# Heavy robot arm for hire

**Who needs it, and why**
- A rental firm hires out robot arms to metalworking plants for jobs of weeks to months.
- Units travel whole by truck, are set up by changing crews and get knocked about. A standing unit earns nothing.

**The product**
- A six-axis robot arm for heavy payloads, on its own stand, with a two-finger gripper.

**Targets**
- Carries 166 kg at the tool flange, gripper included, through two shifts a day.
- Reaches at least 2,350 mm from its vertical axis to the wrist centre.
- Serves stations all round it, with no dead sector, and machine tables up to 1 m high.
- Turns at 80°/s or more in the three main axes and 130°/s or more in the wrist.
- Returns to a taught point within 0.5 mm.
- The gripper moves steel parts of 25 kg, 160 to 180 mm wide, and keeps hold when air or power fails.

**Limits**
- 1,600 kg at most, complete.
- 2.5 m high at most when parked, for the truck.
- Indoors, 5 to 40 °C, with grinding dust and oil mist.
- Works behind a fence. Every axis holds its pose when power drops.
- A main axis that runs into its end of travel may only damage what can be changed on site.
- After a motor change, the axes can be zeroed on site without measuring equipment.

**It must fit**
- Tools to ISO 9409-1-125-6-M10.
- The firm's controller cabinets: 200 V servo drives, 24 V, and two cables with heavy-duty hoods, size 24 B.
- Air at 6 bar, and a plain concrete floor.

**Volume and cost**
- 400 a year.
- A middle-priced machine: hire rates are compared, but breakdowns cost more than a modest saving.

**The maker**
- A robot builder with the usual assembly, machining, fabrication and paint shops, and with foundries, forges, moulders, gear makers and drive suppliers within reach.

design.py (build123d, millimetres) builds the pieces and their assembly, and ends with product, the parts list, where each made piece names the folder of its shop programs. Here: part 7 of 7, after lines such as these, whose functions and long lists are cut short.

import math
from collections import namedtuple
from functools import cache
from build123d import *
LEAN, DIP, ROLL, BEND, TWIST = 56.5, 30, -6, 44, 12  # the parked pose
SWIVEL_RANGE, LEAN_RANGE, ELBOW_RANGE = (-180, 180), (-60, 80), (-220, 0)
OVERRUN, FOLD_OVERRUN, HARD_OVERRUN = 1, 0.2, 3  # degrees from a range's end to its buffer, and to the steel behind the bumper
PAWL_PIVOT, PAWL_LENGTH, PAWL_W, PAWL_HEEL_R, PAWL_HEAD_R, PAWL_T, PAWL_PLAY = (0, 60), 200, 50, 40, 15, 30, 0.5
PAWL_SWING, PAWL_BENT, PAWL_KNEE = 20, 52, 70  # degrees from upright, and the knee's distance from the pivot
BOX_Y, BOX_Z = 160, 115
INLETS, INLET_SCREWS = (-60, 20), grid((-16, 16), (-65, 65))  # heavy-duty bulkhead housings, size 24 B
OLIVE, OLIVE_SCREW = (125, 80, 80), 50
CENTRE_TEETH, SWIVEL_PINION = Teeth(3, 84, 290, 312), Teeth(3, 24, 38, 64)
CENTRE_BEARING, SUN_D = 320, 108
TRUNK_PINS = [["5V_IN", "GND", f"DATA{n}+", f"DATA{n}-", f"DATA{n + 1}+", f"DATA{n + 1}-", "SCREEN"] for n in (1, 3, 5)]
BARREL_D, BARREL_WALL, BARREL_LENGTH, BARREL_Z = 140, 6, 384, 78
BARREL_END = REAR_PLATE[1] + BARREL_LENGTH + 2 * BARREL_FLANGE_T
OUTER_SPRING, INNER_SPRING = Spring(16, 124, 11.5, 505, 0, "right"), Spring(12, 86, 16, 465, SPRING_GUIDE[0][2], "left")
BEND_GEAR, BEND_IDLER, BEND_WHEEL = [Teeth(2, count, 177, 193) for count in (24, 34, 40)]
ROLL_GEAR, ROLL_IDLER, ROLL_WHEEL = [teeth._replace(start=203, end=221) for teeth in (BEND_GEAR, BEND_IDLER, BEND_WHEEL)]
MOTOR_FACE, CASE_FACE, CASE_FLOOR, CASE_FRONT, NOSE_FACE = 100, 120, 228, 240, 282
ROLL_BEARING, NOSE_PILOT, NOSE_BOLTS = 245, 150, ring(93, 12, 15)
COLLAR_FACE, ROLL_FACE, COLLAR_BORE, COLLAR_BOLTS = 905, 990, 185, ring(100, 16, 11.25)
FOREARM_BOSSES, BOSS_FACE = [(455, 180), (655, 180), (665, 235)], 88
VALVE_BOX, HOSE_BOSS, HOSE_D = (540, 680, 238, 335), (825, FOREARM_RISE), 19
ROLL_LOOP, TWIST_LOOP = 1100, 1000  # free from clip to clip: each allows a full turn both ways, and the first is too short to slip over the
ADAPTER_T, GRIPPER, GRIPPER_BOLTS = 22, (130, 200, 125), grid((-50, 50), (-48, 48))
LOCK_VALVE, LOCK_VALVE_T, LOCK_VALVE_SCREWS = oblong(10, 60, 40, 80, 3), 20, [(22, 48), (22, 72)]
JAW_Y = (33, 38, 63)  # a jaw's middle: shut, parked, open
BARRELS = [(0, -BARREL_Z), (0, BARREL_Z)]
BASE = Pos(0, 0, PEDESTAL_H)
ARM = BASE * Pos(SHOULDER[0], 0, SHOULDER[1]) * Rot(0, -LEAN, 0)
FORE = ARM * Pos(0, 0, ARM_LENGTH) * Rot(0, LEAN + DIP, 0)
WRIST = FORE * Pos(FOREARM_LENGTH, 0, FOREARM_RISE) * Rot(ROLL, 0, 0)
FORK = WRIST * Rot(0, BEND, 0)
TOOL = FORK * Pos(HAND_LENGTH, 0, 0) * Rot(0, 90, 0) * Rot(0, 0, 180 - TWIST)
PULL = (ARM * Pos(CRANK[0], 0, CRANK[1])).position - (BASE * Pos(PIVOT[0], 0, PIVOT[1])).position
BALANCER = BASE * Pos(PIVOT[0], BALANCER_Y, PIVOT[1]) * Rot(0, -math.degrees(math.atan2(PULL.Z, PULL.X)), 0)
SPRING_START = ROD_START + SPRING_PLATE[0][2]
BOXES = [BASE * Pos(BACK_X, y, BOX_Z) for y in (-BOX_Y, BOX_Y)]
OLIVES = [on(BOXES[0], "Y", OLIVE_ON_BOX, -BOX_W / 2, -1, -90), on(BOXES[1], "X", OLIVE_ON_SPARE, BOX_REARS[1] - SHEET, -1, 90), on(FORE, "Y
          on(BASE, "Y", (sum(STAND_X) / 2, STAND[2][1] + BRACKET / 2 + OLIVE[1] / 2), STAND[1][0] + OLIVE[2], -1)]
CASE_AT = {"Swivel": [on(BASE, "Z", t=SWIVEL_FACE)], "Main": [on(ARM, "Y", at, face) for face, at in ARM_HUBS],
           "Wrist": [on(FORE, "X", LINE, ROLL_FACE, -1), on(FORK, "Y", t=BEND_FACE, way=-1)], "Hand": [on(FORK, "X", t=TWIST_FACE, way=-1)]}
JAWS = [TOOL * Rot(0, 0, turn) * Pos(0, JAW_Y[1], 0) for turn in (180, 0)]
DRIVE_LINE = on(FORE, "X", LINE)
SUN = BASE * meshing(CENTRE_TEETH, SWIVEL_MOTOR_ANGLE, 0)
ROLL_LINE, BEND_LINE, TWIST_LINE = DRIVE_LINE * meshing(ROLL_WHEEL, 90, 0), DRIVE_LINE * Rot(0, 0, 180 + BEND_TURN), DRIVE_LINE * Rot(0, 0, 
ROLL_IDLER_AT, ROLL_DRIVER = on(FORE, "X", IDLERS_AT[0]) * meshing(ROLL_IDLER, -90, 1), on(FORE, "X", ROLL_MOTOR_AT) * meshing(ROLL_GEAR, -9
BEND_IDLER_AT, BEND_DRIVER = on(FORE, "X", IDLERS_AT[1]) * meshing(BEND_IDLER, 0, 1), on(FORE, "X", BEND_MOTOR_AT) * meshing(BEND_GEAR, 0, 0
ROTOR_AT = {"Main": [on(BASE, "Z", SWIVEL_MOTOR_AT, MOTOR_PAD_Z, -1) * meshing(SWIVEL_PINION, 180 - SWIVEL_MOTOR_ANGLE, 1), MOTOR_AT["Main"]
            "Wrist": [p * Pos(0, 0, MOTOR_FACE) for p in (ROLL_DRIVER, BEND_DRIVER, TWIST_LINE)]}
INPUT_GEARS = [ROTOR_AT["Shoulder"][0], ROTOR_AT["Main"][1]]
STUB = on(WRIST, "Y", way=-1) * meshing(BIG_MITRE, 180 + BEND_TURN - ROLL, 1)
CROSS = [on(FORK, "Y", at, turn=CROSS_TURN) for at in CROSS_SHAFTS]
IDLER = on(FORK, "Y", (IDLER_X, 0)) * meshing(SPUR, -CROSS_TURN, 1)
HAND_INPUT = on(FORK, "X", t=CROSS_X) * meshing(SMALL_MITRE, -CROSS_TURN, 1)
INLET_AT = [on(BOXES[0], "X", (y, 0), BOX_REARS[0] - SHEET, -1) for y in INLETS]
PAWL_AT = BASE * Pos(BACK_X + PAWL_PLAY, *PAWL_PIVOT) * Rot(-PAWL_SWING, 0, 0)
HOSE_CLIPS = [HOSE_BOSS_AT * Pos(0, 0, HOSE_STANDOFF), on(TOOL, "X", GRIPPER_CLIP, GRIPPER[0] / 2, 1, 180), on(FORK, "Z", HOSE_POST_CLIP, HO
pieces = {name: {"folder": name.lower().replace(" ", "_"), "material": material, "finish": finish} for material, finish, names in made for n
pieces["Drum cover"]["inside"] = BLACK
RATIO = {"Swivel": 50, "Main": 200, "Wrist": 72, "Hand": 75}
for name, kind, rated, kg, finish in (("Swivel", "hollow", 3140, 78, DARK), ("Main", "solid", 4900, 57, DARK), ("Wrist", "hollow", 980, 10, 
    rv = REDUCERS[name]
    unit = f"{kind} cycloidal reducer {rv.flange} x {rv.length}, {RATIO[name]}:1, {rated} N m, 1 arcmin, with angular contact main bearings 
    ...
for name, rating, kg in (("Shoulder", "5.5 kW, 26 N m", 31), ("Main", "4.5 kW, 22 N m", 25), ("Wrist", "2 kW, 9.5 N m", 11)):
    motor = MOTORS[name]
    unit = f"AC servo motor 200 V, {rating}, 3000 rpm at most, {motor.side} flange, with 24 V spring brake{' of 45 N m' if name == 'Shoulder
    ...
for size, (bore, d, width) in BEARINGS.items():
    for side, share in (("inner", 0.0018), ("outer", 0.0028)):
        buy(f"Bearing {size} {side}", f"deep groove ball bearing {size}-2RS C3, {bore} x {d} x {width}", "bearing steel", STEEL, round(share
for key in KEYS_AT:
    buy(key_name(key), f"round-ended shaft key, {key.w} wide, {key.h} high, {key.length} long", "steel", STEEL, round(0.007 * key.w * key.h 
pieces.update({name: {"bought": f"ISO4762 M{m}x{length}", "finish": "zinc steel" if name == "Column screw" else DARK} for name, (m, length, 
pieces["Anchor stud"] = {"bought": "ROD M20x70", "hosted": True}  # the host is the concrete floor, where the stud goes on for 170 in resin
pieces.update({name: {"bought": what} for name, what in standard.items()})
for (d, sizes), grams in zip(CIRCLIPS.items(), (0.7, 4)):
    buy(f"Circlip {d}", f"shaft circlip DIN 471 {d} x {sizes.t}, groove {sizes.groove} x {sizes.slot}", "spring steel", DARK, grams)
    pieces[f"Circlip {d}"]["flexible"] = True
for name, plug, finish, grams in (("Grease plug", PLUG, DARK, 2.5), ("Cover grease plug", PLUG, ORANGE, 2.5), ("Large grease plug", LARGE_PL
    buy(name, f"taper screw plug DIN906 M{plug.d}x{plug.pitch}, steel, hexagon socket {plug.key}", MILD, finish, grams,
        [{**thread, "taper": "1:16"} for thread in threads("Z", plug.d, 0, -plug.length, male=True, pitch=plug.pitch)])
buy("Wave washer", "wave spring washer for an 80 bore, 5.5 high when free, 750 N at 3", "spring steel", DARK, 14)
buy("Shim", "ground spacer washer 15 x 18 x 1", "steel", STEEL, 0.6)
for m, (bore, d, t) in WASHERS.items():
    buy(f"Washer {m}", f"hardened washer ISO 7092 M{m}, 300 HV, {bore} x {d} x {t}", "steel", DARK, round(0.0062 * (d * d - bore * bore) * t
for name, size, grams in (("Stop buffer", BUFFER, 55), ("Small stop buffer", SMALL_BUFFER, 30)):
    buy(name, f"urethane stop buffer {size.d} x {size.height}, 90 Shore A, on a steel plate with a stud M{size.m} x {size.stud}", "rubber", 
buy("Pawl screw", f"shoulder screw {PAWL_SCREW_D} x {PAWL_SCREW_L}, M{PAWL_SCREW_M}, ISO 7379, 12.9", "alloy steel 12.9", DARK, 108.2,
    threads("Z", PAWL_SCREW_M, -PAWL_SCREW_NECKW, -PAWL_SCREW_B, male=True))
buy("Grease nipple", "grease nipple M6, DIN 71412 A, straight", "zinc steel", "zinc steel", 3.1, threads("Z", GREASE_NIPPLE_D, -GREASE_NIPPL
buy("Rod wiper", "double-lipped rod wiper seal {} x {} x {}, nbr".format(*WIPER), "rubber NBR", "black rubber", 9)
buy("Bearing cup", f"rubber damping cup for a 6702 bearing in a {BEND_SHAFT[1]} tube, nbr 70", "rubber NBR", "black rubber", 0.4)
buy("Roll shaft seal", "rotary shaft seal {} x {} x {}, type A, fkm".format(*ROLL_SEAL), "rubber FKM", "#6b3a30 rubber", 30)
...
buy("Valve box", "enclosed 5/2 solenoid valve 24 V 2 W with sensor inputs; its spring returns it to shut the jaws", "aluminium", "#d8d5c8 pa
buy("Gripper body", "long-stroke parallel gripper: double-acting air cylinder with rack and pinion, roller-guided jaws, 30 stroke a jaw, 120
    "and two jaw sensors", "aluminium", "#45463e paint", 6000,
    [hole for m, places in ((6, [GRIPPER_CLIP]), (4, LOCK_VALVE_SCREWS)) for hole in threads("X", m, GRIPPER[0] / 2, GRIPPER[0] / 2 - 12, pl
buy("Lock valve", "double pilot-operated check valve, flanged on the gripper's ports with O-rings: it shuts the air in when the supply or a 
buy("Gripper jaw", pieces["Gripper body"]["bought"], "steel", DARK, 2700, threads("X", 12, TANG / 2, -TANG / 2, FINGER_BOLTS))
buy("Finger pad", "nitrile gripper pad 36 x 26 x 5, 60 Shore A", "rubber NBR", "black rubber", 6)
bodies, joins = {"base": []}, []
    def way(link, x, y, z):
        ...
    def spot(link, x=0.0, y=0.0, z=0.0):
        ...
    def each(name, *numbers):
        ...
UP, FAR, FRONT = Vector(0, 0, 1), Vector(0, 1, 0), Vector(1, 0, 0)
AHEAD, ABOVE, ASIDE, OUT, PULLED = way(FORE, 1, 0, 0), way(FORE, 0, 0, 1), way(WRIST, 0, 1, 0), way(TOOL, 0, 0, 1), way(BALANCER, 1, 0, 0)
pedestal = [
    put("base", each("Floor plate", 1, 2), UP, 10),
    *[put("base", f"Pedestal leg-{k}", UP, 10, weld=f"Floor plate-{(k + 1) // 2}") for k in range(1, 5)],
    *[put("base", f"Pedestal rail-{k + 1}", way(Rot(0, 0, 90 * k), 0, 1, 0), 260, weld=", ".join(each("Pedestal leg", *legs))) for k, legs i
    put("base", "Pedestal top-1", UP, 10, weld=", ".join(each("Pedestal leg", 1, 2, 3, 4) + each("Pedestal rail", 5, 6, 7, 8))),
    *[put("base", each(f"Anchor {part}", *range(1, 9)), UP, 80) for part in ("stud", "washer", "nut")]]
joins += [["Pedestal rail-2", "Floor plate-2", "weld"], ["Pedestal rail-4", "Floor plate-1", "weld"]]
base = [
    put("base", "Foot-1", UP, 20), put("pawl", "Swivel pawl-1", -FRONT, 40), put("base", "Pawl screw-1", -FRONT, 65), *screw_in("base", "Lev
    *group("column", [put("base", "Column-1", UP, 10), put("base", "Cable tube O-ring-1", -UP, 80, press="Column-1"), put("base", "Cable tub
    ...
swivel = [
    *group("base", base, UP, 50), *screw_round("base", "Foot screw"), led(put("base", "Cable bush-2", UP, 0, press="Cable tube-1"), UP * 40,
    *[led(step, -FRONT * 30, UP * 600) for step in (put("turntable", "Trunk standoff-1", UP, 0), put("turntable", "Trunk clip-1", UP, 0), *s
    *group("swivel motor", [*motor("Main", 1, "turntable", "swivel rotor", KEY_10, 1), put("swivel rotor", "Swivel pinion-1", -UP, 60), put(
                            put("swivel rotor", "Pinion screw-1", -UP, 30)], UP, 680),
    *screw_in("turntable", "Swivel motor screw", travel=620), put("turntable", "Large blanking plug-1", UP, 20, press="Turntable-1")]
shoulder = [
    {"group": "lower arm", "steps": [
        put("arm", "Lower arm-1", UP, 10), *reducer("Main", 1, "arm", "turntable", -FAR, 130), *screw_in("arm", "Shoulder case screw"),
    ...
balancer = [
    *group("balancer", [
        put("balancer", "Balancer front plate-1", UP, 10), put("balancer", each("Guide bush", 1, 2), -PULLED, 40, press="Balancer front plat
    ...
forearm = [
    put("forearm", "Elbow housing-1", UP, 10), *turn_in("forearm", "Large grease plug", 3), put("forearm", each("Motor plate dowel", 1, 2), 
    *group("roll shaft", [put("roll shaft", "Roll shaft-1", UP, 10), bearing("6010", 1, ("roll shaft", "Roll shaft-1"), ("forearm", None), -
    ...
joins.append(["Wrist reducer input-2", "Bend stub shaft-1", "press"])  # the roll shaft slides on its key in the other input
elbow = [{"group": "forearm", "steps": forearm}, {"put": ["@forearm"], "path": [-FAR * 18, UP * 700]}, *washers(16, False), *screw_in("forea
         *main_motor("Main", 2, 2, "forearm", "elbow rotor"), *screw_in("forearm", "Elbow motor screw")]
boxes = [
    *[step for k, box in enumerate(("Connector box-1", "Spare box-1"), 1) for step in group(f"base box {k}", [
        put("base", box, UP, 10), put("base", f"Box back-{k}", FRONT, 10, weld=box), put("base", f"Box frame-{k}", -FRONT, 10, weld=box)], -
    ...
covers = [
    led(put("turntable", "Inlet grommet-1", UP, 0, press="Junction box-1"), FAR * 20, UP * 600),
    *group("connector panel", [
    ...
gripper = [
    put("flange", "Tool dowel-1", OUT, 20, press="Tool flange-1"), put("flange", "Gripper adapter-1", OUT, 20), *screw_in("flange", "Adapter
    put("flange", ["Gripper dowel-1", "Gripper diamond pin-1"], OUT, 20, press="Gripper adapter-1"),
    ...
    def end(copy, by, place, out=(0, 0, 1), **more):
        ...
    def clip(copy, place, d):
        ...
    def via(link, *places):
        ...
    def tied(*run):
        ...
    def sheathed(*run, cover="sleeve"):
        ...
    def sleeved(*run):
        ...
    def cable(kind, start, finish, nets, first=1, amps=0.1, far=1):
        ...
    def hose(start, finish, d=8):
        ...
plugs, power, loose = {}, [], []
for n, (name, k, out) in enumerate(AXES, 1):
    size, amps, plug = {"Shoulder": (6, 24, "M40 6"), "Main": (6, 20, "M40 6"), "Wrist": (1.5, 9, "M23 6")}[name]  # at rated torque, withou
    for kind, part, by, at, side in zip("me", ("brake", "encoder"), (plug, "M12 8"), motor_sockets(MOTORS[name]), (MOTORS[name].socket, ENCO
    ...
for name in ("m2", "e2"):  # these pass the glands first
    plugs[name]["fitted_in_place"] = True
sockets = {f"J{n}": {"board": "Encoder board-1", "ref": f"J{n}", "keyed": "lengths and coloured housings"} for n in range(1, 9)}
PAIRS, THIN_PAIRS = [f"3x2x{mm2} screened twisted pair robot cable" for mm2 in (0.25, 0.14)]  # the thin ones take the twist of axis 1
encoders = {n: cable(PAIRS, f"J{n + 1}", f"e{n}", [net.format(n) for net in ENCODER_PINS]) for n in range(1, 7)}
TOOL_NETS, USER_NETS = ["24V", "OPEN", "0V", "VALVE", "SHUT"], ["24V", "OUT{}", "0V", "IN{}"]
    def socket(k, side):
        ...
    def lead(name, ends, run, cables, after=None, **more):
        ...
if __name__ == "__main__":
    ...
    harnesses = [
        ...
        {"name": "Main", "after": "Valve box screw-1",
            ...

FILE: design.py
         "runs": [
             tied("power", 230, "foot"), tied("signal", 212, "foot"), ["air", 210, "foot"], ["power", 260, *via(BOXES[0], (-90, -20, 45)), "earth"],
             sheathed("foot", 1030, *via(BASE, (-260, -125, 34), (-140, -72, 32), (-60, -32, 42), (-12, -6, 85), (0, 0, 130), (0, 0, 350)), "trunk"),
             sheathed("trunk", 100, "swivel strip"), ["swivel strip", 210, "m1"], sheathed("trunk", 345, *via(BASE, (19, -58, 775), (38, -112, 700)), "well"), sheathed("well", 115, "inlet"), ["inlet", 105, "box"],
             ["well", 380, *via(BASE, (-55, -130, 730)), "e1"], ["inlet", 155, "user1"], ["inlet", 150, "user2"],
             *[["box", length, f"J{n}"] for n, length in ((1, 105), (2, 110), (4, 140), (5, 145), (6, 140), (7, 115))],
             ["box", 150, *via(BASE, (190, -212, 490)), "shoulder strip", 780, *via(BASE, (226, -300, 482), (250, -400, 465), (335, -400, 440), (335, -300, 455)), "m2"],
             sheathed("well", 110, "arm strip", cover="grey sleeve"), sheathed("arm strip", 535, *via(BASE, (35, -130, 395), (-15, -200, 364), (-100, -222, 364), (-280, -219, 364)), "window", cover="grey shrink"),
             sleeved("window", 940, *via(BASE, (-440, -165, 380), (-475, -50, 400), (-478, 90, 412), (-445, 240, 412), (-330, 325, 436)), "deck"),
             sleeved("deck", 380, *via(BASE, (30, 333, 440), (110, 331, 472)), "post"),
             sleeved("post", 835, *via(BASE, (200, 345, 760), (150, 335, 880)), "arm"),
             sleeved("arm", 1150, *via(ARM, (-70, 320, 720), (-120, 325, 900), (0, 325, 1110)), "outrigger"),
             sleeved("outrigger", 495, *via(FORE, (345, 285, 195), (375, 150, 300)), "forearm"),
             tied("forearm", 265, *via(FORE, (320, -95, 330)), "motors"),
             *[["motors", length, name] for name, length in (("m4", 195), ("e4", 260), ("m5", 195), ("e5", 265), ("m6", 225), ("e6", 285))],
             tied("forearm", 580, *via(FORE, (340, -150, 300), (240, -235, 220)), "guard"),
             *[["guard", length, *via(FORE, (-120, -222, 155), (-178, y, 30), (-160, y, -80)), name] for name, y, length in (("m3", -180, 490), ("e3", -215, 510))],
             ["forearm", 480, *via(FORE, (375, -140, 300), (450, -215, 170), (445, -230, 90)), "tool"],
             ["forearm", 370, *via(FORE, (385, -70, 335), (445, -40, 345), (465, 70, 330)), "valve"]],
         "wires": [["PE", "power.37", "earth.1", "6 mm2 green-yellow flex"], *loose],
         "cables": [*power, *[cable(THIN_PAIRS, "signal", "J1", nets, 1 + 7 * k, 0.2, 1 + 7 * k) for k, nets in enumerate(TRUNK_PINS)], *[encoders[n] for n in (1, 3, 4, 5, 6)],
                    cable("5x0.25 robot cable", "signal", "tool", TOOL_NETS, 22, 0.5), hose("air", "valve"),
                    *[cable("4x0.25 robot cable", "signal", f"user{k}", [net.format(k) for net in USER_NETS], 23 + 4 * k) for k in (1, 2)]]},
        lead("Shoulder encoder", {"J3": sockets["J3"], "e2": plugs["e2"]}, ["J3", 395, *via(BASE, (194, -258, 482), (194, -300, 482), (210, -385, 490), (275, -380, 530)), "e2"], [encoders[2]], "Valve box screw-1"),
        {"name": "Battery", "after": "Valve box screw-1", "ends": {"J8": sockets["J8"], "cell": end("Encoder battery-1", "lead", BASE * Pos(100, -245, 620), (1, 0, 0), pitch=2.5)},
         "runs": [["cell", 115, "J8"]], "wires": [["CELL", "cell.1", "J8.1", "AWG24 red", 0.01], ["GND", "cell.2", "J8.2", "AWG24 black", 0.01]]},
        {"name": "Elbow link", "after": "Valve box screw-1", "ends": {"in": socket(4, -1), "out": socket(6, -1)}, "runs": [["in", 160, *via(FORE, (278, -230, 45), (278, -230, 12)), "out"]],
         "wires": [[net, f"in.{k}", f"out.{k}", f"AWG24 {colour}", 0.5] for k, (net, colour) in enumerate(zip(TOOL_NETS, ("brown", "white", "blue", "black", "grey")), 1)]},
        lead("Valve lead", {"box": socket(6, 1), "valve": end("Valve box-1", "M12 5", FORE * Pos(560, BOSS_FACE, 318), (0, -1, 0))},
             {"via": ["box", 600, *via(FORE, (470, -215, 5), (512, -200, 70), (495, -170, 200), (530, -80, 300)), "valve"], "cover": "grey conduit 12"},
             [cable("5x0.25 screened cable", "box", "valve", TOOL_NETS, amps=0.5)]),
        *[lead(f"Deck lead {k}", {"panel": socket(k, 1), "box": end("Terminal box-4", "mould", OLIVES[3] * Pos(x, OLIVE[1] / 2, 50), (0, 1, 0))},
               ["panel", 410, *via(BASE, (x + 20, -385, 480), (x - 40, -385, 520), (x - 90, -340, 640)), "box"], [cable("4x0.25 cable", "panel", "box", [net.format(k) for net in USER_NETS])])
          for k, x in ((1, -20), (2, 20))],
        {"name": "Gripper pack",
         "ends": {**{f"v{k}": end("Valve box-1", by, FORE * Pos(VALVE_BOX[1], 110 + 20 * k, 290), (1, 0, 0)) for k, by in enumerate(("fitting", "fitting", "M8 4"))},
                  **{f"g{k}": end("Lock valve-1", "fitting", TOOL * Pos(GRIPPER[0] / 2 + LOCK_VALVE_T, 45, 51 + 18 * k), (1, 0, 0)) for k in range(2)},
                  "g2": end("Gripper body-1", "M8 4", TOOL * Pos(GRIPPER[0] / 2, 85, 70), (1, 0, 0))},
         "holds": {"top": clip("Hose clip-1", HOSE_CLIPS[0], HOSE_D), "wrist": clip("Hose clip-3", HOSE_CLIPS[2], HOSE_D), "hand": clip("Hose clip-2", HOSE_CLIPS[1], HOSE_D)},
         "runs": [*[[f"v{k}", 175, "top"] for k in range(3)], sheathed("top", ROLL_LOOP, *via(FORE, (960, 190, 160), (1090, 340, 20), (1170, 510, -20), (1150, 460, 90), (1170, 280, 190)), "wrist", cover="conduit 14"),
                  sheathed("wrist", TWIST_LOOP, *via(FORK, (180, 200, 10), (280, 330, 0), (250, 470, -60), (120, 420, -60), (150, 220, 50)), "hand", cover="conduit 14"),
                  *[["hand", length, f"g{k}"] for k, length in enumerate((230, 215, 245))]],
         "cables": [hose("v0", "g0", 6), hose("v1", "g1", 6), cable("4x0.25 yellow robot cable", "v2", "g2", ["24V", "SHUT", "0V", "OPEN"])]},
        *[lead(name, {"plug": {**end(f"{INLET_PARTS[k][0]}-1", "heavy-duty 42", INLET_AT[k] * Pos(0, 0, 112), keyed="coding pins"), "drawn": f"{INLET_PARTS[k][2]}-1"},
                      "duct": {"by": "open", "at": Vector(-690 - 35 * k, -330, 150), "out": Vector(-0.5, 0.3, 1).normalized()}},
               ["plug", 490 + 50 * k, Vector(-810, INLETS[k] - BOX_Y - 20, 400), "duct"], [{"kind": kind, "d": d, "from": "plug", "to": "duct"}])
          for k, (name, kind, d) in enumerate((("Motor supply", "motor supply cable", 26), ("Signal supply", "control cable", 20)))]]

    # ======== Motion. Ranges count from the parked pose. The robot works behind a fence, so its joints have no finger guards.
    # The controller ends each range; just beyond it, axes 1 to 3 meet a buffer.
    def hinge(name, carried_by, moves, place, axis=(0, 0, 1), **more):
        return {"name": name, "type": "hinge", "on": carried_by, "moves": moves, "at": spot(place), "axis": way(place, *axis), **more}

    def spindle(body, carried_by, place, z):
        return hinge(body, carried_by, body, place * Pos(0, 0, z))

    def couple(follows, drive, ratio, follower, driver, **more):
        return {"follows": follows, "drive": drive, "ratio": ratio, "between": [follower, driver], **more}

    def drive(joint, name, k, rated, peak, speed, **more):
        return {"joint": joint, "by": [f"{name} motor stator-{k}", f"{name} motor rotor-{k}"], "rated": rated, "peak": peak, "speed": speed, "brake": True, **more}

    UNFOLDED = {"elbow": -40}  # parked, the wrist lies against the shoulder
    product = {
        "name": "Six-axis industrial robot, 166 kg payload, on a pedestal",
        "yearly": 400,

        "pieces": pieces,
        "bodies": bodies,
        "joins": joins,
        "joints": [
            hinge("swivel", "base", "turntable", CASE_AT["Swivel"][0], range=list(SWIVEL_RANGE)),
            hinge("pawl", "base", "pawl", PAWL_AT * Pos(PAWL_T / 2, 0, 0), (1, 0, 0), range=[0, 2 * PAWL_SWING]),
            hinge("shoulder", "turntable", "arm", CASE_AT["Main"][0], range=[LEAN + lean for lean in LEAN_RANGE]),
            hinge("elbow", "arm", "forearm", CASE_AT["Main"][1], range=list(ELBOW_RANGE)),
            hinge("roll", "forearm", "wrist", DRIVE_LINE * Pos(0, 0, ROLL_FACE), range=[-360 - ROLL, 360 - ROLL], after=UNFOLDED),
            hinge("bend", "wrist", "fork", WRIST, (0, 1, 0), range=[-125 - BEND, 125 - BEND], after=UNFOLDED),
            hinge("twist", "fork", "flange", TOOL, range=[TWIST - 360, TWIST + 360]),
            hinge("balancer", "turntable", "balancer", BALANCER, (0, 1, 0)),
            {"name": "balancer rods", "type": "slide", "on": "balancer", "moves": "rods", "at": spot(BALANCER, BARREL_END, 0, BARREL_Z), "axis": PULLED},
            {"name": "grip", "type": "slide", "on": "flange", "moves": "far jaw", "at": spot(JAWS[0], 0, 0, 120), "axis": way(JAWS[0], 0, 1, 0), "range": [JAW_Y[0] - JAW_Y[1], JAW_Y[2] - JAW_Y[1]]},
            {"name": "near jaw", "type": "slide", "on": "flange", "moves": "near jaw", "at": spot(JAWS[1], 0, 0, 120), "axis": way(JAWS[1], 0, 1, 0)},
            spindle("swivel input", "turntable", SUN, CENTRE_BEARING), spindle("swivel rotor", "turntable", ROTOR_AT["Main"][0], 0),
            spindle("shoulder rotor", "turntable", INPUT_GEARS[0], 0), spindle("elbow rotor", "forearm", INPUT_GEARS[1], 0),
            spindle("roll shaft", "forearm", ROLL_LINE, ROLL_BEARING), spindle("roll idler", "forearm", ROLL_IDLER_AT, CASE_FLOOR), spindle("roll rotor", "forearm", ROLL_DRIVER, MOTOR_FACE),
            spindle("bend input", "wrist", STUB, 80), spindle("bend shaft", "forearm", BEND_LINE, ROLL_WHEEL.start),
            spindle("bend idler", "forearm", BEND_IDLER_AT, CASE_FLOOR), spindle("bend rotor", "forearm", BEND_DRIVER, MOTOR_FACE),
            spindle("twist input", "fork", HAND_INPUT, 60), spindle("second cross shaft", "fork", CROSS[1], 50), spindle("idler", "fork", IDLER, 80),
            spindle("first cross shaft", "fork", CROSS[0], 50), spindle("twist shaft", "forearm", TWIST_LINE, MOTOR_FACE)],
        "stops": [{"joint": joint, "at": at, "between": pair} for joint, at, *pair in (
            ("pawl", 0, "Swivel pawl-1", "Foot-1"), ("pawl", 2 * PAWL_SWING, "Swivel pawl-1", "Foot-1"),
            ("swivel", SWIVEL_RANGE[0] - OVERRUN, "Small stop buffer-1", "Swivel pawl-1"), ("swivel", SWIVEL_RANGE[1] + OVERRUN, "Small stop buffer-2", "Swivel pawl-1"),
            ("shoulder", LEAN + LEAN_RANGE[0] - OVERRUN, "Bumper-1", "Turntable-1"), ("shoulder", LEAN + LEAN_RANGE[1] + OVERRUN, "Lower arm-1", "Stop buffer-1"),
            ("elbow", ELBOW_RANGE[0] - OVERRUN, "Elbow housing-1", "Stop buffer-2"), ("elbow", ELBOW_RANGE[1] + FOLD_OVERRUN, "Forearm tube-1", "Small stop buffer-3"))],
        "followers": [{"joint": "pawl", "between": ["Swivel pawl-1", *each("Small stop buffer", 1, 2)], "pushed": True}],
        "loops": [{"between": ["rods", "arm"], "at": spot(BALANCER, PULL.length), "axis": FAR}],
        # The wrist is a differential: the bend shaft also turns once with roll, the twist shaft once with roll and once with bend; a couple takes one drive
        "couples": [
            couple("swivel input", "swivel", -RATIO["Swivel"], "Swivel reducer input-1", "Swivel reducer carrier-1", unit=True),
            couple("swivel rotor", "swivel input", CENTRE_TEETH.count / SWIVEL_PINION.count, "Swivel pinion-1", "Centre gear-1"),
            couple("shoulder rotor", "shoulder", -RATIO["Main"], "Main reducer input-1", "Main reducer case-1", unit=True),
            couple("elbow rotor", "elbow", RATIO["Main"], "Main reducer input-2", "Main reducer carrier-2", unit=True),
            couple("roll shaft", "roll", -RATIO["Wrist"], "Wrist reducer input-1", "Wrist reducer carrier-1", unit=True),
            couple("roll idler", "roll shaft", -ROLL_WHEEL.count / ROLL_IDLER.count, "Roll idler-1", "Roll wheel-1"),
            couple("roll rotor", "roll idler", -ROLL_IDLER.count / ROLL_GEAR.count, "Roll motor gear-1", "Roll idler-1"),
            couple("bend input", "bend", -RATIO["Wrist"], "Wrist reducer input-2", "Wrist reducer case-2", unit=True),
            couple("bend shaft", "bend input", 1, "Large bevel gear-1", "Large bevel gear-2"),
            couple("bend idler", "bend shaft", -BEND_WHEEL.count / BEND_IDLER.count, "Bend idler-1", "Bend wheel-1"),
            couple("bend rotor", "bend idler", -BEND_IDLER.count / BEND_GEAR.count, "Bend motor gear-1", "Bend idler-1"),
            couple("twist input", "twist", RATIO["Hand"], "Hand reducer input-1", "Hand reducer carrier-1", unit=True),
            couple("second cross shaft", "twist input", -1, "Small bevel gear-3", "Small bevel gear-4"),
            couple("idler", "second cross shaft", -1, "Idler gear-1", "Wrist spur gear-2"),
            couple("first cross shaft", "idler", -1, "Wrist spur gear-1", "Idler gear-1"),
            couple("twist shaft", "first cross shaft", 1, "Small bevel gear-1", "Small bevel gear-2"),
            couple("near jaw", "grip", 1, "Gripper jaw-2", "Gripper jaw-1", unit=True)],
        "springs": [{"copy": f"{name} spring-{k}", "from": ["rods", spot(BALANCER, SPRING_START + spring.seat, *at)], "to": ["balancer", spot(BALANCER, BARREL_END, *at)]}
                    for name, spring in (("Outer", OUTER_SPRING), ("Inner", INNER_SPRING)) for k, at in enumerate(BARRELS, 1)],
        # Rated torques: motor torque x ratio x 0.8 to 0.85, within the reducer's rating. The balancer adds 2480 N m at the shoulder at 40 degrees of lean and 5590 at 80,
        # which leaves its drive 4360 N m at most, with the rated load at the end of a level forearm.
        # The twist motor turns with roll as well as with bend
        "drives": [
            drive("swivel", "Main", 1, 3100, 7800, 100), drive("shoulder", "Shoulder", 1, 4420, 12000, 90), drive("elbow", "Main", 2, 3740, 10000, 90),
            drive("roll", "Wrist", 1, 930, 2400, 150), drive("bend", "Wrist", 2, 910, 2400, 150, **{"with": "roll"}), drive("twist", "Wrist", 3, 490, 1200, 240, **{"with": "bend"}),
            {"joint": "grip", "by": ["Gripper body-1", "Gripper jaw-1"], "rated": 1200, "peak": 1200, "speed": 100}],
        "tools": [{"on": "Tool flange-1", "at": spot(TOOL), "payload_kg": 166}],  # the gripper counts toward it
        "harnesses": harnesses,
        "order": pedestal + swivel + balancer + shoulder + elbow + boxes + covers + gripper,
        "show": [
            {"move": {"shoulder": 60, "elbow": -75, "bend": 28, "twist": 40, "grip": 25}, "seconds": 1.4},
            {"move": {"swivel": -45, "shoulder": 95, "elbow": -90, "bend": 11, "twist": 90}, "seconds": 1.2},
            {"move": {"grip": 0}, "seconds": 0.5},
            {"move": {"swivel": 70, "shoulder": 65, "elbow": -110, "roll": 90, "bend": -5, "twist": -60}, "seconds": 1.7},
            {"move": {"grip": 25}, "seconds": 0.5},
            {"move": {"swivel": 0, "shoulder": 30, "elbow": -40, "roll": 0, "bend": 0, "twist": 0, "grip": 0}, "seconds": 1.3},
            {"move": {"shoulder": 0, "elbow": 0}, "seconds": 0.8}],
        "stands": False,
        "mounted": each("Floor plate", 1, 2) + each("Anchor stud", *range(1, 9)),
        "spec": {"grams": 1_440_000, "volts": 200},  # 1,100 kg of robot, and an estimated 340 kg of pedestal and gripper
    }
